Subject: A waiter robot for our restaurants

We equip and service a group of family restaurants that cannot find enough people to carry dishes. We want a waiter robot that takes one tray from the kitchen to a table, speaks to the guests and comes back. Staff choose the table at its back. Guests, often seated, take the dishes or the whole tray. It should look like a waiter: a figure with a face, holding out its tray. We would take 300 a year.

It carries 10 kg on a tray with at least 300 x 190 mm of clear floor, 750 to 950 mm above the ground. It reaches at least 0.7 m/s and runs 8 hours on a charge. It stands 1.2 to 1.55 m tall, is no wider than 520 mm, turns about on the spot in an aisle of 800 mm, and weighs at most 60 kg, so that two fitters can carry it.

The floors are tiled, sometimes wet and never quite flat, with ramps of 3 degrees and door strips 5 mm high. Drinks will be spilled over it. Loaded or empty, it must not tip on a slope of 10 degrees in any direction. From full speed it must stop before it touches a person standing in its way. It needs an emergency stop to ISO 13850.

Our floors already have magnetic guide tape, 30 mm wide, and 13.56 MHz tags at the tables. Our charging dock has two sprung fingers, 20 mm wide and 10 mm high, 100 mm apart and centred 26 mm above the floor. They stand out 25 mm, and the robot backs onto them.

With a flat battery, one person must be able to push it aside, and to charge it where it stands. Our fitters must be able to change a wheel, a motor or the battery on site, with the robot upright.

# The design

**What the floor and the tray ask**

I allow 50 kg for the robot, so 60 kg loaded.
- Ramp: 60 x 9.81 x sin 3° = 31 N. Speeding up at 0.3 m/s² adds 18 N and rolling about 10 N. That makes 59 N, or 2.2 N m at each of two wheels of 75 mm radius.
- Tray: 100 N, 301 mm ahead of the shoulders, makes 30 N m, or 15 N m an arm.
- Aisle: no corner may lie more than 400 mm from the point it turns about.

**Decisions**

1. **The driven axle lies near the middle.** Two wheels of 150 mm, 350 mm apart, stand 10 mm ahead of the base's middle. The farthest corner, at the rear bumper, is then 337 mm away, a circle of 675 mm. With the axle 180 mm behind the middle, the hands' front corners would swing at 504 mm and need an aisle of 1 m.

2. **The base stands on three pivots.**
   - Each drive wheel shares a swing arm with a front castor. The wheel is 58 mm behind the pivot and the castor's contact 85 mm ahead, so the wheel takes 59% of what the pivot carries. With the motors' weight, the two wheels bear about 200 N empty and 280 N loaded.
   - Sprung wheels set to 200 N would keep that force whatever the tray holds. On wet tile (friction 0.3) that is 60 N of grip against 59 N of duty. The swing arms give 84 N.
   - The rear castors hang on a beam that rocks 1 degree each way, so one may stand 5.5 mm higher than the other. If they were fixed, a small warp would put all 180 N on one of them. Its 180 x 158 N mm would move 88 N between the swing arms and take about 52 N off one drive wheel, half its load.
   - A single rear castor would also cure this, but it would stand in the battery's way out.

3. **The drive.**

   | At each wheel | Needed | Available |
   |---|---|---|
   | Ramp, loaded | 2.2 N m | 4.3 rated (0.191 x 25 x 0.9) |
   | 5 mm strip, empty | about 4.3 N m, to be tested | 8.6 peak |
   | Holding on the ramp | 1.2 N m | 3.75 from the brake (0.15 x 25) |
   | Load on the gearhead's bearings | 140 N standing; a strip's blow, 30 mm out on the shaft, has to be worked out | 340 N |

   The wheel sits straight on the gearhead's shaft. The drivers hold it to 100 rpm, which is 0.79 m/s.

   At that speed the square edge of a door strip is expected to yield spots of the rear fork and beam, so the robot crosses strips at 0.3 m/s. Tags come with it, and the fitters lay one on the tape 1.2 m from each strip, on either side: the first slows the robot, the second lets it speed up again. Slowing at 0.3 m/s² takes (0.79² - 0.3²) / 0.6 = 0.89 m, and the front castors run 0.18 m ahead of the tag reader.

4. **Heavy things lie low.** The 24 V, 20 Ah pack stands on the 6.35 mm steel chassis, close behind the motors, and slides out under the arched castor beam. Moved 400 mm up, its 4.2 kg would raise the centre of mass by 34 mm. Hexagon pillars carry two decks above it.

5. **The arms do not move.** Guests and staff handle the tray themselves, so driven arms would only add weight high up. Each arm is a steel tube of 19.05 x 2.1 mm under moulded covers. 15 N m bends it at about 23 MPa, of 235. A welded frame of four posts carries the shoulder beam and the neck.

6. **The tray lifts straight off.** It is polypropylene, lies on eight rubber rests between upright clips, and has 348 x 214 mm of flat floor.

7. **It stops by sight first, by touch second.**
   - A laser scanner looks out through a slot between base and skirt, 190 to 230 mm above the floor. Its stop field is set to reach 810 mm past the bumper.
   - The brakes give 100 N, which is 1.67 m/s² loaded, so the robot stops in 185 mm on a dry, level floor. Down a wet ramp the empty one has 60 - 26 = 34 N of its grip left, which is 0.68 m/s², and needs 450 mm. The scanner's lag takes 110 mm, and 250 mm are left for a foot ahead of its shin.
   - Safety edges under a rubber skin run right round. They have 7 mm of overtravel, which takes up a stop from 0.1 m/s. That is the speed for backing onto the dock. A band that took up full speed would be far deeper.
   - A safety relay cuts the motor supply and the drivers' enable inputs. Either alone stops the motors and lets the brakes close.
   - For a turn on the spot the safety relay mutes the stop field, which would otherwise see the aisle's wall and halt the robot. It does so only while both drivers report 0.05 m/s or less at their wheels. The bumper's farthest corner then moves at 0.05 x 337 / 175 = 0.096 m/s, which the safety edges take up, and half a turn lasts 11 s. The drivers' electronics are fed apart from the motors, so they report a standstill after a halt too, and the robot can turn away from a wall.

8. **The floor sensors keep away from steel.** Tape sensor and tag reader sit on plastic plates in wide wells of the chassis, 19 mm or more from its edges, with stainless screws.

9. **Spills run past the main board.** The main board and both relays stand upright behind a hatch in the skirt's back. A water-repellent cloth backs the speaker's grille.

10. **A flat robot still moves.** A knob on the back lifts both brakes through Bowden cables and locks there. A socket below the hatch charges the pack on the spot.

**How the pieces are made at 300 a year**

- Chassis, decks, swing arms, forks and rings: laser-cut and bent. This needs no tools of its own. Pivot eyes are reamed in one line after bending or welding.
- Posts, rails, beam and arm bars: sawn steel tube, welded in jigs.
- Large shells: vacuum-formed ABS, 3 mm. The skirt's and torso's halves lean in by 1.5 degrees from their seams, so that they leave the tool.
- Arm covers, hands and caps: moulded ABS, because they need bosses and snap legs.
- Front and rear bumper: pressed rubber. Side bumpers: extruded.
- Bought: gearmotors, wheels, castors, battery, drivers, relays, sensors, screen, switches, safety edges.

**Cables**

Each motor's cable leaves forward, toward the arm's pivot, where it moves least. The body's harness rises between the posts. Each arm's lead parts at a plug on the tube below the shoulder, and each cover's leads part at a plug behind it.

**Assembly**

1. Weld the chassis and fit the floor sensors.
2. Pin both swing arms, with their castors, to the front fork.
3. Add pillars and rear fork, then lift the castor beam in and pin it. Nothing is under spring load.
4. Stack the decks, then put in motors and wheels from the side.
5. Fit the nose, the welded frame, the main board and the relays.
6. Close skirt and torso, then fit head, arms and tray carrier.
7. Slide in the battery. Close tail, flanks and hatch, and lay in the tray.

**Service**

Block up one side. Two screws and a pull take off its flank, whose leads then part at their plugs. One screw frees the wheel, and four more the motor, whose own cable and brake cable must then be parted. The battery comes out to the rear behind tail and strap.

**Check against the brief**

The model below still lacks the wider, ballasted base, a stronger rear fork and beam, a larger battery and the stop button's yellow background. These hold up its release.

| Target | Verdict |
|---|---|
| 10 kg | The arm tubes bear it at a tenth of their strength; the whole is to be tested |
| Tray floor and height | Met: 348 x 214 mm, 856 mm up |
| 0.7 m/s | Met: 0.79, and still 0.72 once the drivers' limit comes down for the stop on a wet ramp |
| 8 hours | 480 Wh / 55 W = 8.7 h when new; to be tested. Worn to 80%, the usual end of its life, the pack gives 7 h: missed, and a larger one must be found |
| Height, width, aisle | Height and width: met, 1,400 and 456 mm. Turning in the aisle: to be tested. The circle of 675 mm fits. The nose, 260 mm ahead of the axle, then faces a wall 400 - 260 = 140 mm away, so the stop field is muted while the bumper moves at 0.096 m/s, within the 0.1 that the safety edges take up. The hands swing as wide and have no such edges: how hard they press a guest is to be tested too |
| 60 kg | About 50 kg by estimate; to be weighed |
| Ramp, wet tile | Met at a friction of 0.3: loaded 59 N needed, 84 N of grip; empty 49 and 60 N |
| 5 mm strips | At 0.3 m/s or less: to be tested, above all on wet tile. Starting against one there: missed, as the empty robot's tyres grip with 60 N and a strip asks about 115 N for a moment. May the strips be bevelled over 25 mm a side, which asks at most 200 x 5 / 25 = 40 N, under the drive wheels? At full speed a square edge is expected to yield spots of the rear fork and beam, so all hangs on the tags that slow the robot to 0.3 m/s: whether each is read at 0.79 m/s is to be tested. As one missed tag would do that damage, fork and beam must be strengthened before release |
| 10 degree slope | About 18 sideways, loaded: atan(138/425), with the castors swivelled inward and an estimated height of the centre of mass; to be tested. Empty, and forward and backward, the angles are still to be worked out |
| Stop before a person | To be tested, above all down a wet ramp: there the empty robot needs about 450 mm, and the stop field leaves just that, 810 - 110 - 250 = 450 mm. With nothing to spare, the drivers' limit must come down to 0.72 m/s, which needs 0.72² / (2 x 0.68) = 380 mm. A field of 550 mm would leave 190 mm, where the loaded robot needs about 270 mm down a dry ramp, and the empty one about 260 mm on level wet tile. As nothing aboard senses a wet floor, the long field holds everywhere, and the robot halts for people more often |
| Emergency stop | Two contacts, latching; to be tested to ISO 13850. The yellow background that it asks for isn't in the model yet, and must be added |
| Tape and tags | To be tested |
| Speech, choice of table | A speaker behind the grille and a touch screen in the back; how well guests hear the one and staff use the other is to be tested |
| Dock | Sizes met: pads 51 x 16 mm in notches of 54 mm, 17 mm of play each side of a finger and 3 mm above and below; they lie 12 mm inside the bumper, and the fingers reach 25. How truly the robot backs on is to be tested |
| Spills | To be tested |
| Pushing and charging when flat | Provided for by knob and socket; the effort of pushing is to be tested |
| Service upright | Wheel and battery: met. Motor: to be tested, as its brake cable ends deep inside |

The weakest point is a push from the side. About 70 N at the shoulders (490 x 138 / 980) overturns the empty robot, and a narrow base allows little more. That is too little, and counts as missed. Wheels and castors must move out by 30 mm a side, which gives 84 N (490 x 168 / 980) at a width of 516 mm and a turning circle of 713 mm. Chassis, decks, pivots, skirt and flanks have to be drawn anew for that. How much ballast the chassis must add, within the 60 kg, has to be worked out and tested.

design.py (build123d, millimetres) builds the pieces and their assembly, and ends with product, the parts list, where each made piece names the folder of its shop programs. Its other words: bodies: what moves as one, the first standing still; joins: how the copies of a body hold; joints: a tree, each at 0 in the pose drawn; holds_by: the pair that keeps a setting, or hand, or load; loose: taken away before the rest moves; stops: copies that meet at the end of a range; couples: gears, screws, belts and cables; rolls: how it runs on the floor; cables: drawn only; order: each copy with the way it comes from, and how far; show: about six seconds of the product at work; along: threaded on before the wire is fixed; carries: the load of its use; yearly: how many are made in a year; spec: the ratings, loads, sizes and flows of such a product; drives: what moves each axis; tools: tool points with their payload. Part 1 of 4:

FILE: design.py
"""Restaurant waiter robot: a tray on two fixed arms, carried by a base with two drive wheels and four castors.

Each drive wheel shares a swing arm with a front castor, and the rear castors share a beam that rocks sideways. The base stands on these three pivots,
so that all six wheels stay on an uneven floor and the drive wheels take their part of any load.

The robot faces -x, and its left side is -y. The origin lies on the floor, under the middle of the base.
"""

import math
from functools import cache

from build123d import *


SIDES = (-1, 1)  # left, right
FOOT = (Align.CENTER, Align.CENTER, Align.MIN)
HUNG = (Align.CENTER, Align.CENTER, Align.MAX)

# Stock
THIN, SHEET, PLATE, HEAVY = 1.9, 3.04, 4.76, 6.35
TUBE, TUBE_WALL, TUBE_R, BEAM = 19.05, 2.1, 3, 25.4
WALL, COVER_WALL = 3, 2.5  # formed shells, moulded covers
GAP = 0.5  # each shell stands back so far from a shut line
DRAFT = 1.5
LEAN = math.tan(math.radians(DRAFT))
CLEAR = {3: 3.4, 4: 4.5, 5: 5.5, 6: 6.6, 8: 9}
PILOT = 3.3  # for 4.2 tapping screws in ABS
CLINCH_HOLE, RIVET_NUT = 5.4, (7, 11.5, 7)  # hole of an M4 clinch nut; an M5 rivet nut's diameter, length and thread
EDGE, THREAD_DEPTH = 0.5, 2.5  # chamfer of turned ends; depth of blind threads, in diameters

# Base cover and bumper
BASE_X, BASE_Y, BASE_FOOT, BASE_TOP = 255, 213, 10, 186
NOSE_R, TAIL_R, SHOULDER_R, BASE_LEAN = 105, 70, 44, math.tan(math.radians(3))
LIP_Z, HEM_Z, SLOT_END = 190, 230, -33  # the scanner's slot
BUMPER_Z, BUMPER_H, BUMPER_T, BUMPER_R = 13, 43, 15, (8, 10)  # the radii of its foot and its top
BUMPER_WALL, BUMPER_LIP, BUMPER_PLAY = 2, 7.5, 0.1  # a hollow skin that hangs from a bonded lip, in four lengths that come off with their covers
NOTCH_Y, NOTCH_W, NOTCH_TOP, PAD_Z, PAD_H, PAD_STUB, PAD_BOND = 72, 54, 35, 26, 16, 8, 0.25
CONTACT_Y = 50  # the tail's notches, for the charging contacts
# The safety edges under the skin are 14 deep, with 0.7 of air before them. They close after 2 and give 7 more; from 0.1 m/s the loaded robot stops in 6.
STRIP_LOW, STRIP_WEB, STRIP_TOP, STRIP_WALL, STRIP_AIR, STRIP_R, STRIP_END, STRIP_BOND = 18, 34.5, 48, 1.5, 0.7, (5, 4), 2, 0.1
LEAD_Z, TAIL_LEAD_Y, FLANK_LEAD_X = 42, -90, 80  # where their leads pass the covers
NOSE_HOLE_D, NOSE_HOLE = 5, (-177, 170)
BLOCK, BLOCK_HOLE = (16, 24, 16), 8
END_BLOCK_Y, NOSE_BLOCK_X, FLANK_BLOCK_X = 35, -116, (-87, 150)
TAIL_BLOCK, TAIL_BLOCK_Y, SCREW_WAY = 15.875, 110, 8.5  # the last: a screw's way through the bumper
TAIL_FULL, FLANK_FULL = 0.1, 0.2  # how full the covers are formed

# Skirt and torso. Rows: height, front, rear, half width, fullness of the front and of the rear (2 is an ellipse).
SKIRT_SEAM, TORSO_SEAM = 64, 100  # the torso too is parted into a front and a rear shell
SKIRT = (SKIRT_SEAM, (
    (130, -212, 247, 206, 2.55, 3.3), (190, -209, 243, 204, 2.55, 3.3), (250, -209, 244, 205, 2.55, 3.3),
    (310, -208, 251, 209, 2.55, 3.3), (370, -202, 255, 211, 2.55, 3.3), (430, -191, 252, 210, 2.55, 3.3),
    (490, -174, 246, 204, 2.55, 3.3), (550, -153, 238, 192, 2.55, 3.3), (610, -129, 228, 174, 2.55, 3.3),
    (670, -103, 215, 150, 2.55, 3.3), (730, -74, 199, 122, 2.55, 3.3), (790, -42, 181, 90, 2.55, 3.3)))
TORSO = (TORSO_SEAM, (
    (620, -122, 221, 145, 2.15, 3), (665, -106, 245, 151, 2.15, 3), (710, -89, 261, 154, 2.15, 3),
    (755, -71, 270, 155, 2.15, 3), (800, -53, 273, 155, 2.2, 2.95), (845, -36, 271, 153, 2.25, 2.9),
    (890, -20, 263, 148, 2.3, 2.85), (935, -5, 251, 139, 2.3, 2.75), (975, 8, 236, 126, 2.3, 2.6),
    (1010, 20, 219, 111, 2.3, 2.4), (1040, 31, 200, 93, 2.25, 2.2), (1066, 42, 181, 72, 2.2, 2),
    (1082, 49, 168, 57, 2.15, 1.9)))
SKIRT_FRONT_TOP, SKIRT_REAR_TOP = 766, 715  # inside the torso
WAIST_Z, WAIST_ANGLE, NECK_Z = 699, 21, 1066
FLANK_FRONT, FLANK_REAR = -96, 200
FLANK = [(FLANK_FRONT, 0), (FLANK_REAR, 0), (FLANK_REAR, LIP_Z), (140, 468, 36), (26, 496, 32), (FLANK_FRONT, LIP_Z + 6)]
LUG_D, LUG_T, LUG_CROWN, LUG_OFF = 25, 5, 100, 3  # lugs behind the flanks' seams; their middles lie so far under the skirts
LUGS = ((4, (0.2, 0.4, 0.6, 0.8)), (3, (0.5,)), (2, (0.2, 0.4, 0.7, 0.9)))  # front, top and rear edge of FLANK, and how far along it
BELLY = [(-54, 563, 18), (54, 563, 18), (101, 739, 8), (86, 754, 8), (-86, 754, 8), (-101, 739, 8)]
BELLY_DRAFT = ((0, -0.2), (-160, 1.5))  # x, and how far the panel's edge lies inside its outline there
BELLY_FLANGE, BELLY_FLANGE_TO, SHELL_BOND = 10, -30, 0.1  # its flange lies behind the skirt, as far back as that x
CLOTH, CLOTH_T = [(-50, 592, 8), (50, 592, 8), (85, 722, 8), (-85, 722, 8)], 0.4  # keeps spills out of the grille
GRILLE_D, GRILLE_PITCH, GRILLE_RISE, GRILLE_Z, GRILLE_ROWS = 9, 30, 26, 605, (2, 3, 4, 5, 4)
SONAR_Z, SONAR_D, SONAR_PITCH, SONAR_SINK = 346, 18, 23, 1
SONAR_AIMS = {"front": [(-206, 0), (-163, -137), (-163, 137)], "flank": [(16, -210), (16, 210)],
              "rear": [(194, -175), (194, 175), (255, 0)]}
MIC_Z, MIC_D, EYE_Z, EYE_D, EYE_SINK = 1010, 8, 864, 18, 26.5
SCREEN_X, SCREEN_Z, SCREEN_TILT, SCREEN_WELL, SCREEN_WINDOW = 243, 868, 11, (122, 192), (104, 170)  # sunk under the back's surface
SWITCH_D, STOP_Z, START_Z, SWITCH_Y, SWITCH_Z = 22.5, 1012, 736, 30, 574  # 22 mm panel switches to IEC 60947-5-1, where the body stands out past them
CHARGE_Z, RELEASE_PULL, RELEASE_STEM = 222, 12, 8  # socket for a charging lead; the knob that lifts the brakes
HATCH, HATCH_WAY, HATCH_Z, HATCH_SCREWS = (248, 190, 14), (200, 170, 10), 458, (112, 65)  # lid and opening in the skirt's back
BEAM_NOTCH = (154, 940, 1016)  # its rear end, bottom and top
BOSS_D, BOSS_L, BOSS_CROWN, SPACER_CROWN, BOND = 22, 12, 135, 100, 0.05  # each crown is the tightest curve of its seats
TAB_HOLE, SHELL_HOLE, WASHER, INSERT = 7, 6, (12, 4.3, 1.6), (5, 4, 8)  # wide holes under washers let the shells be set to their seams

# Chassis
CHASSIS, CHASSIS_Z, WHEEL_WAY = (500, 416), 16, 128
FLOOR = CHASSIS_Z + HEAVY
CASTOR_HOLES, CASTOR_PLATE = 46, 2.5
FRONT_CASTOR, REAR_CASTOR = (75, 24, 100, 25), (50, 21, 70, 20)  # the wheel's diameter and width, height, trail
FRONT_X, FRONT_Y, REAR_X, REAR_Y = -178, 143, 203, 158  # as far into the corners as they can swivel
FRONT_WELL, REAR_WELL = (-176, 65, -138, 105), (REAR_X, 52, 172, 122)  # x and radius, and from where the chassis' corner is cut away
WELL_SWING = 4  # the front wells reach so much further back, where their castors go as the swing arms run into the bump buffers
BRIDGE_X, BRIDGE_W, BRIDGE_LEG_Y, BRIDGE_Y, BRIDGE_Z = 190, 40, 100, 190, 87.5
BRIDGE_TOP, EARTH = BRIDGE_Z + PLATE, (150, 125)
PILLAR_AF, LOW_PILLAR, MID_PILLAR, STUD = 19.05, 127.5, 92, 35  # hexagon bar, for a 19 mm spanner
PILLARS = [(x, s * y) for x, y in ((-95, 96), (72, 112)) for s in SIDES]
REAR_PILLARS = [(BRIDGE_X, s * 118) for s in SIDES]
MID_DECK_Z = FLOOR + LOW_PILLAR
MID_DECK_TOP = MID_DECK_Z + SHEET
TOP_DECK_Z = MID_DECK_TOP + MID_PILLAR
TOP_DECK_TOP = TOP_DECK_Z + SHEET
REAR_FORK_Z = BRIDGE_TOP + MID_PILLAR
REAR_FORK_TOP = REAR_FORK_Z + PLATE
REAR_PILLAR = TOP_DECK_Z - REAR_FORK_TOP
BATTERY, BATTERY_PAD, PAD_GAP = (140, 195, 105), (50, 24, 6), 4  # the pack slides out to the rear, between the bridges and under the castor beam; its foam pads are squeezed by a third
BATTERY_X, BATTERY_Z = 100, FLOOR + THIN  # low, and close behind the motors
BATTERY_REAR = BATTERY_X + BATTERY[0] / 2
BATTERY_SOCKET, CHARGE_SOCKET = (12, 48, 90), (12, 72, 40)  # how far they stand out, y, and height on the pack
STRAP_X, STRAP_W, STRAP_FOOT, STRAP_REACH, STRAP_SCREWS = BATTERY_REAR + PAD_GAP, 60, 34, 42, (22, 16)
STRAP_TOP = BATTERY_Z + BATTERY[2] + PAD_GAP
BAFFLE_X, BAFFLE_Y, BAFFLE_FOOT, BAFFLE_SCREW, BAFFLE_SPACER, BAFFLE_HOLE_Z = -26, 188, 31, (-44, 140), 6, 178
BAFFLE_Z = MID_DECK_TOP + BAFFLE_SPACER
CABLE_HOLE, GROMMET = 12, (15, 7, 1.5)  # the grommet's flange, bore and lip

# Wheel drive. Stations along the axle count outward from the gearhead's face.
WHEEL_D, WHEEL_W, TRACK = 150, 40, 350
AXLE_X, AXLE_Z = -10, WHEEL_D / 2  # under the loaded robot's centre of mass
GEAR_Y, GEAR_D, GEAR_PCD, GEAR_PILOT, GEAR_THREAD = 145, 60, 52, 40, 8  # flange of a 60 mm planetary gearhead
GEAR_SHAFT, GEAR_COLLAR, SHAFT_TO, KEY = 14, (17, 5), 35, (5, 25, 2)  # its key to DIN 6885: width, length, height over the shaft
MOTOR_L, MOTOR_TAIL, HUB_TO = 132, (48, 32), 35.5  # the tail holds brake and encoder
LEVER_L, LEVER_SWING, LEVER_PIN, LEVER_OFF, SHEATH_STOP = 25, 30, 8, 4, (22, 15)  # the brake's hand release, on the tail's end; the stop of its Bowden cable, from the axis
MOTOR_PLATE, MOTOR_PLATE_HOLES = (86, 70, 8), (70, 50)
# The arm's pivot lies between its wheel and its castor. The drive wheels bear 200 N of the empty robot and 280 N of the loaded one.
PIVOT_X, PIVOT_Z, DROOP, BUMP = -68, 90, 3, 4.5  # the wheel follows a dip of 5 mm and a rise of 8
ARM_PLANE = GEAR_Y - PLATE / 2
PIVOT_TUBE_D, PIVOT_TUBE, BUSH, BUSH_PRESS, END_PLAY = 25.4, 74, (16, 18, 17, 24, 1), 0.04, 0.15
FORK_Y, FORK_W = 72, 32
BRACE_X, BRACE_END, BRACE_H = -230, PIVOT_X - FORK_W / 4, 50.8  # its ends lie on the fork
PIVOT_Y = FORK_Y + END_PLAY + BUSH[4] + PIVOT_TUBE / 2
PIN_D, PIN_GROOVE, PIN_TIP, CLIP = BUSH[0] - 0.05, (12, 1.35), 4.2, (23, 1.3)  # groove and clip to DIN 6799
PIN_GRIP = PIVOT_Y + PIVOT_TUBE / 2 + BUSH[4] + END_PLAY
CHEEK = (44, 38, 48)  # the arm round the motor: to each side of the axle, below it and above it
CASTOR_SEAT, ARM_NOSE_Z, ARM_BACK_Z = (64, 64, 6), 116, 130  # the plate that takes the front castor; the arm's top at its nose and behind it
BUFFER_X, DROOP_BUFFER, BUMP_BUFFER = 14, (16, 10), (16, 20)  # diameter, height

# Castor beam. Its pivot lies midway between the rear pillars, and has the tube, bushes and clips of the swing arms.
REAR_PIVOT_Z, ROCK = 160, 1  # one rear castor may stand 5.5 mm higher than the other
CASTOR_BEAM_X, CASTOR_BEAM_H = 214, 40  # its front face, and its depth at the pivot
CASTOR_BEAM_ARCH, CASTOR_BEAM_SHOULDER, CASTOR_BEAM_FOOT = (104, 12), (118, 168, 30), 24  # y and radius of its inner corner; y, z and radius of its outer one; width
BEAM_BUFFER_Y = 150
REAR_FORK_GAP, REAR_FORK_LIP, REAR_FORK_Y = 76.8, (94, 26), 132  # between its cheeks; y and depth of their ends; the end of its web
REAR_FORK_WINDOW, REAR_PIN = (48, 36, 64, 10), 96  # y, length, width and corner; the pin's length
REAR_PIN_GRIP = REAR_PIN / 2 - PIN_TIP

# Electrics. Units: x, y, the level that they stand on, and their length, width and height.
UNITS = {"Tape sensor": (-122, 0, CHASSIS_Z, 30, 100, 17), "Tag reader": (AXLE_X, 0, CHASSIS_Z, 36, 60, 12), "Fuse holder": (BRIDGE_X, REAR_Y, BRIDGE_TOP, 36, 30, 24),
         "Left driver": (15, -75, MID_DECK_TOP, 62, 84, 28), "Right driver": (15, 75, MID_DECK_TOP, 62, 84, 28),
         "Converter": (-5, -105, TOP_DECK_TOP, 50, 56, 22), "Voice module": (-60, -113, TOP_DECK_TOP, 30, 44, 12), "Radio": (-60, 113, TOP_DECK_TOP, 30, 44, 12)}
RELAYS = {"Safety relay": (-82, -10, 0, 44, 96, 40), "Drive relay": (82, -35, 0, 40, 56, 36)}  # the same, from the middle of the board plate
EAR, SOCKET_H = (12, 2), 5  # a unit's fixing ear, and its socket
SENSOR_WELL, SENSOR_PLATE, SENSOR_PLATE_HOLES, SENSOR_HOLES = (74, 144, 22), (84, 184, 3, 38), (24, 164), 24  # the floor sensors lie on plastic, 19 mm or more from steel
SCANNER_X, SCANNER_HOLES = -150, 18
BOARD_PLATE, BOARD, BOARD_CORNER, STANDOFF, STANDOFF_HOLE = (212, 174, 8), (100, 150, 1.6), 3, 12, 4.2  # upright behind the hatch, out of the way of spills
BOARD_HOLES = [(s * 30, y) for s in SIDES for y in (-66, 0, 66)]
PLUG_X, PLUG_PITCH, LOOM_X = 42, 16, 212
PLUGS = {name: (s * PLUG_X, (4 - k) * PLUG_PITCH) for s, names in (
    (-1, ("screen", "left hand", "eye", "safety", "left driver", "left infrared", "voice", "converter", "tape")),
    (1, ("supply", "right hand", "face", "scanner", "right driver", "right infrared", "radio", "sonars"))) for k, name in enumerate(names)}
SHOULDER_PLUG, SHOULDER_PLUG_AT = (10, 14, 30), 60  # on the arm's upright, so far above the elbow

# Frame
POSTS = [(x, s * 55) for x in (60, 165) for s in SIDES]
FOOT_TOP, RAIL = TOP_DECK_TOP + PLATE, POSTS[2][0] - POSTS[0][0] - TUBE
SKIRT_RING_Z, CHEST_RING_Z, TOP_PLATE_Z = 605, 825, 967
RING_HOLE = (112, 70, 80)  # x, length, width
TAB_W, PEG_TAB_W = 20, 26
STAY_Z, STAY_X, STAY_W, STAY_Y = 415, 100, 28, 125  # carries the flanks' upper catches
PEG = (8.4, 5, 10)  # a ball stud's head: diameter and length; the length of its thread
FLANK_TAB_X, LOW_TAB_Z, SPEAKER_Z, SPEAKER_OFF, SPEAKER_HOLES = (-15, 112), 285, 662, 40, 22
BEAM_Z, BEAM_VENT = TOP_PLATE_Z + PLATE + BEAM / 2, 5
NECK_TOP, NECK_FLANGE_D, NECK_HOLES, NECK_WAY_X = 1122, 70, 40, -10

# Arms
ARM_X, ARM_Y, ARM_Z, ARM_SPLAY = 126, 177, 813, 10
ELBOW_Z, ELBOW_R, ELBOW_Y, ELBOW_WELL, ELBOW_WELL_Y, ELBOW_SCREWS = 820, 43, 206, 28, 195, 14
ELBOW_RING, ELBOW_CAP_R = (46, 9), 25
UPPER_ARM_W, UPPER_ARM_TOP, UPPER_ARM_R = 68, 1035, 7
UPPER_ARM_ROOT, UPPER_ARM_ROOT_W = 90, UPPER_ARM_W + 3  # the y from which its sides lean in, and its width there
UPPER_ARM_FACE = ((200, 780), (184, 945), (162, 1045))  # y and z on its outer face
BAR_FROM, BAR_TO, UPRIGHT_TO = -258, 150, 196
SHOULDER_AT = (BEAM_Z - ARM_Z + (TUBE / 2 + PLATE + HEAVY) * math.sin(math.radians(ARM_SPLAY))) / math.cos(math.radians(ARM_SPLAY))
SHOULDER_PLATE, SHOULDER_HOLES, DOWEL, DOWEL_PRESS = (52, 54), (36, 36), (5, 10), 0.03  # dowels to ISO 2338
BEAM_LUGS, BEAM_LUG_THREAD = (63.5, 14, 2), 7  # length over both, width and corner; a screw from behind holds the upper arm's top to the rear one
FOREARM_FROM, FOREARM_TO, FOREARM_NECK_TO, FOREARM_R, FOREARM_NECK_R, FOREARM_FLAT = -127, 64, 88, (32.5, 29), 25, 0.74
WRIST_SCREW, WRIST_RECESS, FOREARM_SCREWS = (-97, 16), (18, 12.5), (-60, 20)
LINER_RIBS, LINER_RIB, RIB_PLAY = (35, 45, 55), (1.2, 3.5), (0.35, 0.15)  # thickness at the tip and reach past the seam; play to the bar and to the outer half
HAND = [(-285, 799, 4), (-166, 787, 4), (-166, 846, 4), (-285, 846, 4)]
WRIST = [(-175, 791, 3), (-128, 791, 3), (-128, 839, 3), (-175, 839, 3)]
HAND_IN, HAND_OUT, WRIST_OUT, HAND_CHAMFER, HAND_SCREWS = 144.5, 200, 194, (13, 6), (-249, -175)
HAND_SCREW_L, SCREW_BOSS = 32, 8.5
PALM_SEAT = HAND_OUT - 2.8 - HAND_SCREW_L  # where the screws' heads bear
HAND_SONAR = (169.5, 817)
INLAY, INLAY_AT, INLAY_SINK = (56, 34, 3), (-210, 820), 1

# Tray
CARRIER_SCREWS, SPACER = (-205, -152), (10, 24)
CARRIER_Z = ARM_Z + TUBE / 2 + SPACER[1]
TRAY_FRONT, TRAY_REAR, TRAY_Y, TRAY_H, TRAY_R, TRAY_WALL, TRAY_DRAFT = -290, -60, 182, 16, (70, 25), 2.5, 10
REST, RESTS = (12, 3.5), [(x, y) for x in (-228, -88) for y in (-140, 0, 140)] + [(-269, s * 85) for s in SIDES]
CARRIER_NOSE = (-278, 95)
TRAY_Z = CARRIER_Z + SHEET + REST[1]
CLIP_X, CLIP_Y, CLIP_W, CLIP_TOP, CLIP_HOLE = (-228, -88), 185, 26, 871, (8, 864)
REAR_CLIP_Y = 60  # the tray sensor looks between the two
CLIP_ROD, CLIP_ROD_Z, CLIP_ROD_SINK, CLIP_ROD_HOLE = (6.35, 100), 832, 8, 6.4
ROD_BLOCK, ROD_BLOCK_X, ROD_BLOCK_THREAD = (12.7, 12.7, 20), -207, 8.1
FRONT_CLIP, FRONT_CLIP_X, FRONT_CLIP_Z, FRONT_CLIP_SCREWS, FRONT_CLIP_THREAD = (12.7, 31.75, 44), -291, 826, (8, 833), 8.2

# Head
HEAD_X, HEAD_Z, HEAD_R, HEAD_CUT = 112, 1232, 166, 157.5  # parted from ear to ear
VISOR_T, VISOR_TILT, VISOR_BOND = 2, 22, 0.1  # it lies on the head, not in a rebate
VISOR_EDGE = [(-101, -131.8), (-97, -125), (-88, -112), (-73, -94), (-61, -73), (-63, -50), (-73, -22), (-75, 3), (-66, 32), (-49, 54),
              (-27, 66), (-7, 77), (4, 96), (4, 122), (-1, 147), (-5, 161), (-6, 166)]  # x and z from the head's centre
FACE, FACE_WINDOW, FACE_X, FACE_Z, FACE_HOLES = (128, 64, 12), (150, 90, 30), -85, 15, 24
EAR_R, EAR_DISC_R, EAR_Y, EAR_FLOOR, EAR_PINS, EAR_PIN_D = 58, 45, 172, 166.5, 44, 9
EAR_CATCH, EAR_PAD, EAR_PAD_GAP, EAR_PAD_ANGLE = 163.8, (10, 5), 3.7, 13
HEAD_BRACKET_Y, HEAD_BRACKET_Z, HEAD_BRACKET_W = 150, NECK_TOP + PLATE - HEAD_Z, 64
COLLAR_R, COLLAR_T, COLLAR_BOND = (69, 38), 8, 0.1
LEG_W, LEG_T, BARB, RAMP = 10, 1.4, 0.7, 0.5  # snap legs of the caps, whose ramps let go to a suction cup
ELBOW_CAP, EAR_DISC = (1.5, 13, 9), (3, 10.5, EAR_Y - 1 - EAR_CATCH)  # crown, length of the legs, depth of their catch


# ---------------------------------------------------------------- Drawing aids

def at(origin, z_dir=(0, 0, 1), x_dir=None):
    return Plane(origin, x_dir=x_dir, z_dir=z_dir).location


def outline(corners):
    """A face through corners (u, v) or (u, v, radius)."""
    points, ends, edges = [Vector(c[0], c[1]) for c in corners], [], []
    for k, (p, c) in enumerate(zip(points, corners)):
        a, b = (points[k - 1] - p).normalized(), (points[(k + 1) % len(points)] - p).normalized()
        r, half = (c[2] if len(c) > 2 else 0), math.radians(a.get_angle(b)) / 2
        ends.append((p + a * (r / math.tan(half)), p + (a + b).normalized() * (r / math.sin(half) - r), p + b * (r / math.tan(half))) if r else (p, None, p))
    for (a, mid, b), (c, _, _) in zip(ends, ends[1:] + ends[:1]):
        edges += ([] if mid is None else [Edge.make_three_point_arc(a, mid, b)]) + ([Edge.make_line(b, c)] if (c - b).length > 1e-6 else [])
    face = Face(Wire(edges))
    return face if face.normal_at().Z > 0 else -face


def inset_corners(corners, by):
    """The corners of an anticlockwise outline, moved inward."""
    points, moved = [Vector(c[0], c[1]) for c in corners], []
    for k, (p, c) in enumerate(zip(points, corners)):
        a, b = (p - points[k - 1]).normalized(), (points[(k + 1) % len(points)] - p).normalized()
        q = p + Vector(-a.Y - b.Y, a.X + b.X) * (by / (1 + a.dot(b)))
        moved.append((q.X, q.Y, c[2] - by * math.copysign(1, a.cross(b).Z) if len(c) > 2 and c[2] else 0))
    return moved


def both_sides(corners):
    """An outline from its half on +v."""
    return [*corners, *[(c[0], -c[1], *c[2:]) for c in corners[::-1]]]


def bent(points, thick):
    """The section of a bent strip: points run along one face, the metal lies to their left, and the inside radius is one thickness."""
    points, near, far = [Vector(*p) for p in points], [], []
    ways = [(b - a).normalized() for a, b in zip(points, points[1:])]
    for p, a, b in zip(points, ways[:1] + ways, ways + ways[-1:]):
        q, turn = p + Vector(-a.Y - b.Y, a.X + b.X) * (thick / (1 + a.dot(b))), a.cross(b).Z
        radii = (0, 0) if abs(turn) < 1e-9 else (2 * thick, thick) if turn > 0 else (thick, 2 * thick)
        near.append((p.X, p.Y, radii[0]))
        far.append((q.X, q.Y, radii[1]))
    return outline(near + far[::-1])


def prism(face, plane, start, end):
    """A flat face laid on a plane, and drawn out from start to end along its normal."""
    return Solid.extrude(plane.offset(start).location * face, plane.z_dir * (end - start))


def brick(low, high):
    return Solid.make_box(*(Vector(high) - Vector(low)), Plane(low))


def rod(d, start, way, length, taper=0):
    """A cylinder, or a cone that narrows by that angle a side."""
    plane = Plane(start, z_dir=way)
    return Solid.make_cone(d / 2, d / 2 - length * math.tan(math.radians(taper)), length, plane) if taper else Solid.make_cylinder(d / 2, length, plane)


def bores(d, points, low=-50, high=1500):
    """Upright holes at points (x, y)."""
    return [rod(d, (x, y, low), (0, 0, 1), high - low) for x, y in points]


def turned(profile):
    """A solid of revolution about z from corners (radius, z) or (radius, z, rounding)."""
    return Solid.revolve(Plane.XZ.location * outline(profile), 360, Axis.Z)


def corners_of(length, width, x=0, y=0):
    return [(x + a * length / 2, y + b * width / 2) for a in SIDES for b in SIDES]


def square_of(size, x=0, y=0):
    return corners_of(size, size, x, y)


def ring_of(d, count, start=0):
    return [(d / 2 * math.cos(t), d / 2 * math.sin(t)) for t in (math.radians(start + k * 360 / count) for k in range(count))]


def window(x, y, length, width, radius):
    return outline([(x + a * length / 2, y + b * width / 2, radius) for a, b in ((-1, -1), (1, -1), (1, 1), (-1, 1))])


# ---------------------------------------------------------------- The skin

def girth(seam, row, turn):
    """A point on a level section. Both halves lean in from the seam by the draft."""
    z, front, rear, half, full_front, full_rear = row
    c, s = math.cos(turn), math.sin(turn)
    n, deep = (full_front, seam - front) if c < 0 else (full_rear, rear - seam)
    k = (abs(c) ** n + abs(s) ** n) ** (-1 / n)
    return Vector(seam + deep * k * c, k * s * (half - LEAN * deep * k * abs(c)), z)


def half_section(form, i, way, inset, count=24):
    """The front (-1) or rear (1) half of a row's section, that far under the skin."""
    (seam, rows), points = form, []
    for j in range(count + 1):
        turn = math.pi / 2 - way * math.pi * j / count
        up = girth(seam, rows[min(i + 1, len(rows) - 1)], turn) - girth(seam, rows[max(i - 1, 0)], turn)
        out = (girth(seam, rows[i], turn + 0.01) - girth(seam, rows[i], turn - 0.01)).cross(up).normalized()
        points.append(girth(seam, rows[i], turn) - Vector(out.X * (0 < j < count), out.Y, 0) * (inset / (out.X ** 2 + out.Y ** 2)))
    return Edge.make_spline(points, parameters=list(range(count + 1)))


@cache
def lofted(form, inset=0):
    return Solid.make_loft([Wire([half_section(form, i, way, inset) for way in SIDES]) for i in range(len(form[1]))])


@cache
def base_body(inset=0):
    """Carried on down to the floor and a little below."""
    low, top, lean = -20, BASE_TOP - inset, lambda half, z: half - inset - BASE_LEAN * (z - BASE_FOOT)
    with BuildPart() as body:
        with BuildSketch(Plane.XZ):
            add(outline([(-lean(BASE_X, low), low), (lean(BASE_X, low), low), (lean(BASE_X, top), top, TAIL_R - inset), (-lean(BASE_X, top), top, NOSE_R - inset)]))
        extrude(amount=BASE_Y + 5, both=True)
        with BuildSketch(Plane.YZ):
            add(outline([(-lean(BASE_Y, low), low), (lean(BASE_Y, low), low), (lean(BASE_Y, HEM_Z), HEM_Z), (-lean(BASE_Y, HEM_Z), HEM_Z)]))
        extrude(amount=BASE_X + 5, both=True, mode=Mode.INTERSECT)
        fillet([e for e in body.edges() if abs(e.center().Y) > BASE_Y / 2 and e.center().Z > 0], SHOULDER_R - inset)
    return body.part.solid()


@cache
def lower_body(inset=0):
    body = base_body(inset).fuse(lofted(SKIRT, inset))
    crease = [e for f in body.faces() if f.bounding_box().max.Z > WAIST_Z for e in f.edges() if e.bounding_box().max.Z < BASE_TOP + 1]
    return body if inset else body.fillet(2, crease)


@cache
def screen_well(inset=0):
    """The dished recess in the back that takes the screen."""
    slope = 45
    grow = inset * math.tan(math.radians(90 - slope) / 2)
    with BuildPart() as well:
        with BuildSketch(Plane(screen_place()).offset(-inset)):
            RectangleRounded(SCREEN_WELL[0] + 2 * grow, SCREEN_WELL[1] + 2 * grow, 15 + grow)
        extrude(amount=40, taper=-slope)
        fillet(well.faces().sort_by(Axis.X)[0].edges(), 5 + inset)
    return well.part.solid()


@cache
def back_body(inset=0):
    body = lofted(TORSO, inset).cut(screen_well(inset))
    skin = max(body.faces(), key=lambda f: f.area * (f.center().X > TORSO_SEAM))
    return body.fillet(9 - inset, skin.inner_wires()[0].edges())


def screen_place():
    tilt = math.radians(SCREEN_TILT)
    return at((SCREEN_X, 0, SCREEN_Z), (math.cos(tilt), 0, math.sin(tilt)), (0, 1, 0))


def waist_plane():
    slant = math.radians(WAIST_ANGLE)
    return Plane((SKIRT_SEAM, 0, WAIST_Z), x_dir=(math.cos(slant), 0, -math.sin(slant)), z_dir=(math.sin(slant), 0, math.cos(slant)))


@cache
def seat(form, inset, origin, way):
    """The tangent plane where a line from inside meets the skin; its z points outward, its x is level."""
    point, normal = max(lofted(form, inset).find_intersection_points(Axis(origin, way)), key=lambda hit: (hit[0] - Vector(origin)).dot(Vector(way)))
    normal *= math.copysign(1, normal.dot(Vector(way)))
    return Plane(point, x_dir=Vector(0, 0, 1).cross(normal), z_dir=normal)


def pair_of_seats(form, way, y, z):
    return [seat(form, WALL, (form[0], s * y, z), (way, 0, 0)) for s in SIDES]


@cache
def fixings():
    """Where each shell is fixed to the frame."""
    return {"skirt front low": pair_of_seats(SKIRT, -1, 105, LOW_TAB_Z), "skirt front high": pair_of_seats(SKIRT, -1, 100, SKIRT_RING_Z - 23),
            **{f"flank {end}": [seat(SKIRT, WALL, (x, 0, LOW_TAB_Z), (0, s, 0)) for s in SIDES] for end, x in zip(("fore", "aft"), FLANK_TAB_X)},
            "flank high": [seat(SKIRT, WALL, (STAY_X, 0, STAY_Z + 25), (0, s, 0)) for s in SIDES],
            "torso front low": pair_of_seats(TORSO, -1, 75, CHEST_RING_Z - 22), "torso front high": pair_of_seats(TORSO, -1, 50, TOP_PLATE_Z - 22),
            "skirt rear low": pair_of_seats(SKIRT, 1, 90, LOW_TAB_Z), "skirt rear high": pair_of_seats(SKIRT, 1, 85, SKIRT_RING_Z - 23),
            "torso rear low": pair_of_seats(TORSO, 1, 92, CHEST_RING_Z - 22), "torso rear high": pair_of_seats(TORSO, 1, 40, TOP_PLATE_Z + 34)}


def seats_of(*words):
    return [s for name, pair in fixings().items() if name.startswith(words) for s in pair]


def sonar_seats(group):
    return [seat(SKIRT, 0, (30, 0, SONAR_Z), (x - 30, y, 0)) for x, y in SONAR_AIMS[group]]


def sonar_eyes(seats):
    return [Plane(s.origin + s.x_dir * (k * SONAR_PITCH / 2), z_dir=s.z_dir) for s in seats for k in SIDES]


def chest_seat(z):
    return seat(TORSO, 0, (TORSO_SEAM, 0, z), (-1, 0, 0))


def eye_seat():
    """The tray sensor looks level, at the tray's rear wall."""
    return Plane(chest_seat(EYE_Z).origin, z_dir=(-1, 0, 0))


def switch_seats():
    """Stop button, start button, brake release, main switch and charging socket."""
    return [*[seat(TORSO, 0, (TORSO_SEAM, 0, z), (1, 0, 0)) for z in (STOP_Z, START_Z)],
            *[seat(SKIRT, 0, (SKIRT_SEAM, y, z), (1, 0, 0)) for y, z in ((-SWITCH_Y, SWITCH_Z), (SWITCH_Y, SWITCH_Z), (0, CHARGE_Z))]]


def lug_seats(side):
    """Inside the skirts, along a flank's seam."""
    corners = [Vector(c[0], c[1]) for c in inset_corners(FLANK, -LUG_OFF)]
    points = [corners[k] + (corners[k + 1] - corners[k]) * t for k, along in LUGS for t in along]
    return [seat(SKIRT, WALL, (p.X, 0, p.Y), (0, side, 0)) for p in points]


def hatch_seats():
    return [on for k in SIDES for on in pair_of_seats(SKIRT, 1, HATCH_SCREWS[0], HATCH_Z + k * HATCH_SCREWS[1])]


def nose_seats():
    hits = [base_body().find_intersection_points(Axis((NOSE_HOLE[0], s * NOSE_HOLE[1], 0), (0, 0, 1))) for s in SIDES]
    return [Plane(point, z_dir=normal) for point, normal in (max(both, key=lambda hit: hit[0].Z) for both in hits)]


def speaker_seat():
    return seat(SKIRT, WALL, (SKIRT_SEAM, 0, SPEAKER_Z), (-1, 0, 0))


def end_wall(way, y, z):
    """A place on the base cover's front (-1) or rear (1) face."""
    return Plane((way * (BASE_X - BASE_LEAN * (z - BASE_FOOT)), y, z), x_dir=(0, 1, 0), z_dir=(way, 0, BASE_LEAN))


def side_wall(s, x, z):
    """A place on the base cover's left (-1) or right (1) face."""
    return Plane((x, s * (BASE_Y - BASE_LEAN * (z - BASE_FOOT)), z), x_dir=(1, 0, 0), z_dir=(0, s, BASE_LEAN))


def cover_screw_z():
    return FLOOR + TAIL_BLOCK / 2 + (WALL + BOND) * BASE_LEAN


def tail_seats():
    """Where the tail's two screws enter, in line with its blocks."""
    return [end_wall(1, s * TAIL_BLOCK_Y, cover_screw_z()) for s in SIDES]


def flank_seats(sides=SIDES):
    """The same for the flanks: their screws are reached from the side, with the robot standing."""
    return [side_wall(s, x, cover_screw_z()) for s in sides for x in FLANK_BLOCK_X]


def shell_holes(name):
    """The holes that are drilled in a shell, as (diameter, plane on its surface)."""
    groups = {
        "nose": lambda: [(PAD_STUB, [*[end_wall(-1, s * NOTCH_Y, PAD_Z) for s in SIDES], end_wall(-1, 0, LEAD_Z)]), (NOSE_HOLE_D, nose_seats())],
        "tail": lambda: [(PAD_STUB, [*[end_wall(1, s * CONTACT_Y, PAD_Z) for s in SIDES], end_wall(1, TAIL_LEAD_Y, LEAD_Z)]), (CLEAR[4], tail_seats())],
        "flank": lambda: [(SONAR_D, sonar_eyes(sonar_seats("flank")[1:])), (CLEAR[4], flank_seats([1])), (PAD_STUB, [side_wall(1, FLANK_LEAD_X, LEAD_Z)])],
        "skirt front": lambda: [(SONAR_D, sonar_eyes(sonar_seats("front")))],
        "skirt rear": lambda: [(SONAR_D, sonar_eyes(sonar_seats("rear"))), (SHELL_HOLE, seats_of("skirt rear")), (CLEAR[4], hatch_seats()), (SWITCH_D, switch_seats()[2:])],
        "hatch": lambda: [(CLEAR[5], [on.offset(1.5 * WALL) for on in hatch_seats()])],
        "torso front": lambda: [(MIC_D, [chest_seat(MIC_Z)]), (EYE_D, [eye_seat()])],
        "torso rear": lambda: [(SHELL_HOLE, seats_of("torso rear")), (SWITCH_D, switch_seats()[:2])],
        "head": lambda: [(EAR_PIN_D + 0.5, [Plane((EAR_PINS / 2, s * (HEAD_R - 4), k * EAR_PINS / 2), z_dir=(0, s, 0)) for s in SIDES for k in SIDES])]}
    return [(d, plane) for d, planes in groups[name]() for plane in planes]


def drilled(name):
    return [rod(d, plane.origin - plane.z_dir * 8, plane.z_dir, 16) for d, plane in shell_holes(name)]


def shell(outer, inner, low, high):
    """The wall between two bodies, within a box."""
    return (outer & brick(low, high)).cut(inner)


def flank_edge(inset):
    return outline(inset_corners(FLANK, inset))


def slot_edge():
    return outline([(-300, LIP_Z), (SLOT_END, LIP_Z, 5), (SLOT_END, HEM_Z, 5), (-300, HEM_Z)])


def belly_edge(inset):
    return outline(inset_corners(BELLY, inset))


def belly_taper(inset=0):
    """The panel's outline, drawn out along x with the mould's draft."""
    return Solid.make_loft([(Plane.YZ.offset(x).location * belly_edge(inset + more)).outer_wire() for x, more in BELLY_DRAFT], ruled=True)


def hatch_edge(size):
    return window(0, HATCH_Z, *size)


def beam_notch_edge():
    x, low, high = BEAM_NOTCH
    return outline([(TORSO_SEAM - 20, low), (x, low, 8), (x, high, 8), (TORSO_SEAM - 20, high)])


def screen_edge():
    return window(0, SCREEN_Z, *SCREEN_WINDOW, 5)


def face_edge():
    return window(0, FACE_Z, *FACE_WINDOW)


@cache
def visor_edge():
    """The visor's outline, cast from the head's centre onto the plane z = 100 across the visor's own axis; x points up."""
    tilt = math.radians(VISOR_TILT)
    half = [(x * math.sin(tilt) + z * math.cos(tilt), math.sqrt(max(HEAD_R ** 2 - x * x - z * z, 0)) * (0 < k < len(VISOR_EDGE) - 1), z * math.sin(tilt) - x * math.cos(tilt))
            for k, (x, z) in enumerate(VISOR_EDGE)]
    rim = Edge.make_spline([Vector(u, -v, w) for u, v, w in half] + [Vector(p) for p in half[-2:0:-1]], periodic=True)
    return Wire([Edge.make_spline([p * (100 / p.Z) for p in (rim @ (k / 96) for k in range(96))], periodic=True)])


# ---------------------------------------------------------------- Formed shells

def make_nose():
    with BuildPart() as nose:
        add(shell(lower_body(), lower_body(WALL), (-300, -300, CHASSIS_Z), (FLANK_FRONT - GAP, 300, LIP_Z)))
        add(drilled("nose"), mode=Mode.SUBTRACT)
    return nose.part


def make_tail():
    with BuildPart() as tail:
        add(shell(lower_body(), lower_body(WALL), (FLANK_REAR + GAP, -300, CHASSIS_Z), (300, 300, LIP_Z)))
        add(drilled("tail"), mode=Mode.SUBTRACT)
    return tail.part


@cache
def make_right_flank():
    with BuildPart() as flank:
        add(shell(lower_body(), lower_body(WALL), (-150, 100, CHASSIS_Z), (230, 300, 550)))
        add(prism(flank_edge(GAP), Plane.XZ, -300, 0), mode=Mode.INTERSECT)
        add(prism(slot_edge(), Plane.XZ, -300, 0), mode=Mode.SUBTRACT)
        add(drilled("flank"), mode=Mode.SUBTRACT)
    return flank.part


def make_left_flank():
    with BuildPart() as flank:
        add(make_right_flank())
        mirror(about=Plane.XZ, mode=Mode.REPLACE)
    return flank.part


def make_skirt_front():
    with BuildPart() as skirt:
        add(shell(lofted(SKIRT), lofted(SKIRT, WALL), (-300, -300, HEM_Z), (SKIRT_SEAM - GAP, 300, SKIRT_FRONT_TOP)))
        add(prism(flank_edge(-GAP), Plane.XZ, -300, 300), mode=Mode.SUBTRACT)
        add(prism(belly_edge(-GAP), Plane.YZ, -300, 50), mode=Mode.SUBTRACT)
        add(drilled("skirt front"), mode=Mode.SUBTRACT)
    return skirt.part


def make_skirt_rear():
    with BuildPart() as skirt:
        add(shell(lofted(SKIRT), lofted(SKIRT, WALL), (SKIRT_SEAM + GAP, -300, LIP_Z + 2 * GAP), (300, 300, SKIRT_REAR_TOP)))
        add(prism(flank_edge(-GAP), Plane.XZ, -300, 300), mode=Mode.SUBTRACT)
        add(prism(hatch_edge(HATCH_WAY), Plane.YZ, SKIRT_SEAM, 300), mode=Mode.SUBTRACT)
        add(drilled("skirt rear"), mode=Mode.SUBTRACT)
    return skirt.part


def make_hatch():
    """Lies over the opening in the skirt's back."""
    with BuildPart() as hatch:
        add(shell(lofted(SKIRT, -SHELL_BOND - WALL), lofted(SKIRT, -SHELL_BOND), (150, -150, HATCH_Z - 110), (300, 150, HATCH_Z + 110)))
        add(prism(hatch_edge(HATCH), Plane.YZ, SKIRT_SEAM, 300), mode=Mode.INTERSECT)
        add(drilled("hatch"), mode=Mode.SUBTRACT)
    return hatch.part


def make_belly_panel():
    """Its flange is bonded behind the skirt, and seals the opening."""
    front = ((-300, -150, 540), (BELLY_FLANGE_TO, 150, 770))
    with BuildPart() as panel:
        add(shell(lofted(SKIRT), lofted(SKIRT, WALL + COVER_WALL), (-300, -150, 540), (20, 150, 770)))
        add(belly_taper(-BELLY_FLANGE), mode=Mode.INTERSECT)
        add(brick((-300, -150, 540), (20, 150, 770)).cut(lofted(SKIRT, WALL + SHELL_BOND) & brick(*front), belly_taper()), mode=Mode.SUBTRACT)
        add(lofted(SKIRT, WALL).cut(brick(*front).cut(belly_taper(COVER_WALL))), mode=Mode.SUBTRACT)
        for row, count in enumerate(GRILLE_ROWS):
            with BuildSketch(Plane.YZ):
                with Locations((0, GRILLE_Z + row * GRILLE_RISE)), GridLocations(GRILLE_PITCH, 0, count, 1):
                    Circle(GRILLE_D / 2)
            extrude(amount=-300, mode=Mode.SUBTRACT)
    return panel.part


def make_grille_cloth():
    with BuildPart() as cloth:
        add(shell(lofted(SKIRT, WALL + BOND), lofted(SKIRT, WALL + BOND + CLOTH_T), (-300, -150, 540), (20, 150, 770)))
        add(prism(outline(CLOTH), Plane.YZ, -300, 0), mode=Mode.INTERSECT)
    return cloth.part


def make_torso_front():
    with BuildPart() as torso:
        add(shell(lofted(TORSO), lofted(TORSO, WALL), (-300, -300, 625), (TORSO_SEAM - GAP, 300, NECK_Z)))
        split(bisect_by=waist_plane())
        add(drilled("torso front"), mode=Mode.SUBTRACT)
    return torso.part


def make_torso_rear():
    with BuildPart() as torso:
        add(shell(back_body(), back_body(WALL), (TORSO_SEAM + GAP, -300, 625), (300, 300, NECK_Z)))
        split(bisect_by=waist_plane())
        add(prism(beam_notch_edge(), Plane.XZ, -300, 300), mode=Mode.SUBTRACT)
        add(prism(screen_edge(), Plane.YZ, SCREEN_X - 40, 300), mode=Mode.SUBTRACT)
        add(drilled("torso rear"), mode=Mode.SUBTRACT)
    return torso.part


def ball(r):
    """A sphere with its poles on z and its seam toward -x."""
    return Solid.make_sphere(r, Plane((0, 0, 0), x_dir=(-1, 0, 0), z_dir=(0, 0, 1)))


def make_head_rear():
    with BuildPart() as head:
        add(shell(ball(HEAD_R), ball(HEAD_R - WALL), (GAP / 2, -200, -HEAD_CUT), (200, 200, 200)))
        add(drilled("head"), mode=Mode.SUBTRACT)
    return head.part


def make_head_front():
    """Like the rear half, with a window for the face; it is fitted turned about z."""
    with BuildPart() as head:
        add(make_head_rear())
        add(prism(face_edge(), Plane.YZ, 0, 200), mode=Mode.SUBTRACT)
    return head.part


def make_visor():
    with BuildPart() as visor:
        Sphere(HEAD_R + VISOR_BOND + VISOR_T, rotation=(90, 0, -90))
        Sphere(HEAD_R + VISOR_BOND, rotation=(90, 0, -90), mode=Mode.SUBTRACT)
        add(Solid.make_loft([scale(visor_edge(), by, about=(0, 0, 0)).wire() for by in (0.1, 1.8)], ruled=True), mode=Mode.INTERSECT)  # a square edge
    return visor.part


@cache
def tray_body(inset=0):
    """The tray's outside or its room, carried on past the rim."""
    over, slope = 8, math.tan(math.radians(TRAY_DRAFT))
    rim = both_sides([(TRAY_REAR, TRAY_Y, TRAY_R[1]), (TRAY_FRONT, TRAY_Y, TRAY_R[0])])
    with BuildPart() as body:
        with BuildSketch(Plane.XY.offset(inset)):
            add(outline(inset_corners(rim, (TRAY_H - inset) * slope + inset / math.cos(math.radians(TRAY_DRAFT)))))
        extrude(amount=TRAY_H + over - inset, taper=-TRAY_DRAFT)
        fillet(body.faces().sort_by(Axis.Z)[0].edges(), 6 - inset)
    return body.part.solid()


def make_tray():
    with BuildPart() as tray:
        add(shell(tray_body(), tray_body(TRAY_WALL), (-400, -300, -1), (0, 300, TRAY_H)))
    return tray.part


def make_collar():
    with BuildPart() as collar:
        with BuildSketch():
            Circle(COLLAR_R[0])
            Circle(COLLAR_R[1], mode=Mode.SUBTRACT)
        extrude(amount=COLLAR_T)
    return collar.part


def shell_stud(hole, crown):
    """A crowned puck that is bonded inside a shell; its crown lies at the origin."""
    with BuildPart() as stud:
        Cylinder(BOSS_D / 2, BOSS_L, align=HUNG)
        with Locations((0, 0, -crown)):
            Sphere(crown, mode=Mode.INTERSECT)
        Cylinder(hole / 2, BOSS_L, align=HUNG, mode=Mode.SUBTRACT)
    return stud.part


def make_shell_boss():
    return shell_stud(PILOT, BOSS_CROWN)


def make_hatch_boss():
    return shell_stud(INSERT[0], BOSS_CROWN)

def make_shell_spacer():
    return shell_stud(SHELL_HOLE, SPACER_CROWN)


def make_seam_lug():
    """Bonded inside a skirt's edge; the flank's edge lies on the part that stands out."""
    with BuildPart() as lug:
        Cylinder(LUG_D / 2, LUG_T, align=HUNG)
        with Locations((0, 0, -LUG_CROWN)):
            Sphere(LUG_CROWN, mode=Mode.INTERSECT)
    return lug.part


def block_section():
    return [(0, 0), (-BASE_LEAN * BLOCK[2], BLOCK[2]), (-BLOCK[0], BLOCK[2]), (-BLOCK[0], 0)]


def make_cover_block():
    """Bonded inside the nose, and screwed to the chassis from below."""
    with BuildPart() as block:
        with BuildSketch(Plane.XZ):
            add(outline(block_section()))
        extrude(amount=BLOCK[1] / 2, both=True)
        add(bores(PILOT, [(-BLOCK_HOLE, 0)]), mode=Mode.SUBTRACT)
    return block.part


def block_places():
    x, y = (half - WALL - BOND - BASE_LEAN * (FLOOR - BASE_FOOT) for half in (BASE_X, BASE_Y))
    return [*[at((-x, s * END_BLOCK_Y, FLOOR), x_dir=(-1, 0, 0)) for s in SIDES], *[at((NOSE_BLOCK_X, s * y, FLOOR), x_dir=(0, s, 0)) for s in SIDES]]


def block_screws():
    return [tuple((place * Pos(-BLOCK_HOLE, 0)).position)[:2] for place in block_places()]


def bumper_edge(grow):
    return window(0, 0, 2 * (BASE_X + BUMPER_PLAY + grow), 2 * (BASE_Y + BUMPER_PLAY + grow), SHOULDER_R + BUMPER_PLAY + grow)


def band(grow, low, high, radii):
    """A slab on the base's outline, rounded at its foot and its top."""
    with BuildPart() as slab:
        add(prism(bumper_edge(grow), Plane.XY, low, high))
        fillet(slab.faces().sort_by(Axis.Z)[0].edges(), radii[0])
        fillet(slab.faces().sort_by(Axis.Z)[-1].edges(), radii[1])
    return slab.part.solid()


def bumper_body(inset=0):
    return band(BUMPER_T - inset, BUMPER_Z + inset, BUMPER_Z + BUMPER_H - inset, [r - inset for r in BUMPER_R])


def bumper_openings():
    """Notches for the infrared sensors, the charging contacts and the tail's screws, and the ways to the flanks' screws."""
    notch = lambda y, width, radius, way: prism(window(y, 0, width, 2 * NOTCH_TOP, radius), Plane.YZ, way * FLANK_REAR, way * 300)
    return [*[cut for s in SIDES for cut in (notch(s * NOTCH_Y, NOTCH_W, 3, -1), notch(s * CONTACT_Y, NOTCH_W, 3, 1), notch(s * TAIL_BLOCK_Y, SCREW_WAY + 1, 4, 1))],
            *[rod(SCREW_WAY, on.origin - on.z_dir, on.z_dir, 2 * BUMPER_T) for on in flank_seats()]]


@cache
def bumper_skin():
    """Open below, and free to swing in against the safety edge."""
    lip = base_body(-BUMPER_PLAY - BUMPER_WALL) & brick((-300, -300, BUMPER_Z + BUMPER_H - BUMPER_LIP), (300, 300, 100))
    with BuildPart() as skin:
        add(bumper_body())
        add(bumper_body(BUMPER_WALL).cut(lip), mode=Mode.SUBTRACT)
        add(base_body(-BUMPER_PLAY), mode=Mode.SUBTRACT)
        add(prism(bumper_edge(BUMPER_T - BUMPER_R[0] - 0.5), Plane.XY, 0, STRIP_LOW), mode=Mode.SUBTRACT)
    return skin.part


@cache
def safety_edge():
    """Two switching chambers, one over the other; their contact strips and end caps are left out"""
    face, (foot, top) = BUMPER_T - BUMPER_WALL - STRIP_AIR, [r - STRIP_WALL for r in STRIP_R]
    with BuildPart() as edge:
        add(band(face, STRIP_LOW, STRIP_TOP, STRIP_R))
        for low, high, radii in ((STRIP_LOW + STRIP_WALL, STRIP_WEB, (foot, 1)), (STRIP_WEB + STRIP_WALL, STRIP_TOP - STRIP_WALL, (1, top))):
            add(band(face - STRIP_WALL, low, high, radii).cut(base_body(-STRIP_BOND - STRIP_WALL)), mode=Mode.SUBTRACT)
        add(base_body(-STRIP_BOND), mode=Mode.SUBTRACT)
    return edge.part


def length_of(ring, cover, short):
    """What of a ring round the base belongs to one cover; it ends so far from the seams."""
    start, end = {"nose": (-300, FLANK_FRONT), "flank": (FLANK_FRONT, FLANK_REAR), "tail": (FLANK_REAR, 300)}[cover]
    with BuildPart() as length:
        add(ring)
        add(brick((start + short, 0 if cover == "flank" else -300, 0), (end - short, 300, 100)), mode=Mode.INTERSECT)
        add(bumper_openings(), mode=Mode.SUBTRACT)
    return length.part


def make_bumper():
    return length_of(bumper_skin(), "nose", GAP)


def make_tail_bumper():
    return length_of(bumper_skin(), "tail", GAP)


@cache
def make_right_bumper():
    return length_of(bumper_skin(), "flank", GAP)


def make_left_bumper():
    return mirrored(make_right_bumper())


def make_bumper_switch(cover):
    return length_of(safety_edge(), cover, STRIP_END)


# ---------------------------------------------------------------- Moulded covers. Arm pieces are drawn for the right arm, where they sit.

def mirrored(piece):
    with BuildPart() as other:
        add(piece)
        mirror(about=Plane.XZ, mode=Mode.REPLACE)
    return other.part


def across(y):
    """The plane at that y whose u is x, whose v is z, and whose normal points to -y."""
    return Plane.XZ.offset(-y)


def elbow_well(inset=0):
    return rod(2 * (ELBOW_WELL + inset), (ARM_X, ELBOW_Y, ELBOW_Z), (0, -1, 0), ELBOW_Y - ELBOW_WELL_Y + inset, 1)


@cache
def upper_arm_body(inset=0):
    root = UPPER_ARM_ROOT
    with BuildPart() as body:
        with BuildSketch(across(root)):
            with Locations((ARM_X, (UPPER_ARM_TOP - UPPER_ARM_W / 2 + ELBOW_Z) / 2)):
                SlotCenterToCenter(UPPER_ARM_TOP - UPPER_ARM_W / 2 - ELBOW_Z, UPPER_ARM_ROOT_W - 2 * inset, rotation=90)
        extrude(amount=120, dir=(0, 1, 0), taper=DRAFT)
        arc = Edge.make_three_point_arc(*(Vector(0, y, z) for y, z in UPPER_ARM_FACE))
        add(rod(2 * (arc.radius - inset), arc.arc_center, (1, 0, 0), 300).rotate(Axis(arc.arc_center, (1, 0, 0)), 180), mode=Mode.INTERSECT)
        fillet(body.faces().sort_by(Axis.Y)[-1].edges(), UPPER_ARM_R - inset)
        add(rod(2 * (ELBOW_R - inset + (ELBOW_Y - root) * LEAN), (ARM_X, root, ELBOW_Z), (0, 1, 0), ELBOW_Y - inset - root, DRAFT))
        add(elbow_well(inset), mode=Mode.SUBTRACT)
    return body.part.solid()


@cache
def upper_arm_moulding():
    bar_face, neck = ARM_Y + TUBE / 2, FOREARM_NECK_R + 0.5
    with BuildPart() as cover:
        add(upper_arm_body())
        add(upper_arm_body(COVER_WALL), mode=Mode.SUBTRACT)
        add(lofted(TORSO, -1.5), mode=Mode.SUBTRACT)
        for s in SIDES:  # screw bosses under the cap
            add(rod(10, (ARM_X + s * ELBOW_SCREWS, ELBOW_WELL_Y - 1, ARM_Z), (0, -1, 0), ELBOW_WELL_Y - 1 - bar_face, 1))
            add(rod(CLEAR[5], (ARM_X + s * ELBOW_SCREWS, ELBOW_Y, ARM_Z), (0, -1, 0), 30), mode=Mode.SUBTRACT)
        top = ARM_Y + neck * FOREARM_FLAT
        notch = [(130, ARM_Z - neck - 2), (top, ARM_Z - neck, 16), (top, ARM_Z + neck, 16), (130, ARM_Z + neck + 2)]
        add(prism(outline(notch), Plane.YZ, FOREARM_TO, ARM_X - ELBOW_WELL - 4), mode=Mode.SUBTRACT)
    return cover.part


def upper_arm_seat(s=1):
    """On the cover's rear wall, in line with the thread in the beam end's lug."""
    _, y, z = shoulder_place(1, PLATE + HEAVY / 2).position
    return Plane((ARM_X + UPPER_ARM_ROOT_W / 2 - LEAN * (y - WASHER[0] / 2 - UPPER_ARM_ROOT), s * y, z), z_dir=(1, 0, 0))


def upper_arm_holes():
    """Drilled after moulding."""
    return [(SHELL_HOLE, upper_arm_seat())]


@cache
def make_right_upper_arm():
    with BuildPart() as cover:
        add(upper_arm_moulding())
        add([rod(d, plane.origin - plane.z_dir * 5, plane.z_dir, 10) for d, plane in upper_arm_holes()], mode=Mode.SUBTRACT)
    return cover.part


def make_left_upper_arm():
    return mirrored(make_right_upper_arm())


def make_elbow_ring():
    """Its spigot enters the well of the upper arm, and gives the cap its catch."""
    (r, h), bore, w = ELBOW_RING, ELBOW_CAP_R + 0.2, 2.2
    with BuildPart() as ring:
        add(turned([(r, 0), (r - 0.3, h, 3), (bore + 6, h, 1.5), (bore + 0.2, h - 5), (bore, -7), (bore + w, -7), (bore + w + 0.2, 0), (ELBOW_WELL + 1, 0),
                    (ELBOW_WELL + 1.1, h - 5.5), (bore + 7, h - w), (ELBOW_R - 1.2, h - w, 1), (ELBOW_R - 1, 0)]))
    return ring.part


def three_of(profile, width, level=0):
    """Three even pieces of a ring, that wide at a level and narrowing downward."""
    wedge = outline([(s * (width / 2 + LEAN * z), level + z) for s, z in ((-1, -20), (1, -20), (1, 20), (-1, 20))])
    piece = (turned(profile) & prism(wedge, Plane.XZ, -100, 0)).solid()
    return [piece.rotate(Axis.Z, k * 120) for k in range(3)]


def snap_cap(r, crown, leg, catch):
    """A domed cap whose rim's underside lies at z = 0, on three legs with barbs that catch at z = -catch."""
    t = 2
    with BuildPart() as cap:
        with BuildSketch(Plane.XZ):
            with BuildLine():
                TangentArc((0, t + crown), (r, t), tangent=(1, 0))
                Polyline((r, t), (r, 0), (r - 3, 0))
                TangentArc((0, crown), (r - 3, 0), tangent=(1, 0))
                Line((0, crown), (0, t + crown))
            make_face()
        revolve(axis=Axis.Z)
        add(three_of([(r - LEG_T, 1), (r - LEG_T + 0.3, -leg), (r, -leg), (r + BARB, -catch - RAMP - 0.6), (r + BARB, -catch - RAMP), (r + 0.15, -catch), (r + 0.02, 1)], LEG_W))
    return cap.part


def make_elbow_cap():
    return snap_cap(ELBOW_CAP_R, *ELBOW_CAP)


def ear_pad_seats():
    """Parallel to the head's surface, and facing it."""
    ways = [Vector(s * math.sin(math.radians(EAR_PAD_ANGLE)), 0, math.cos(math.radians(EAR_PAD_ANGLE))) for s in SIDES]
    return [Plane(way * (HEAD_R + EAR_PAD_GAP), z_dir=-way) for way in ways]
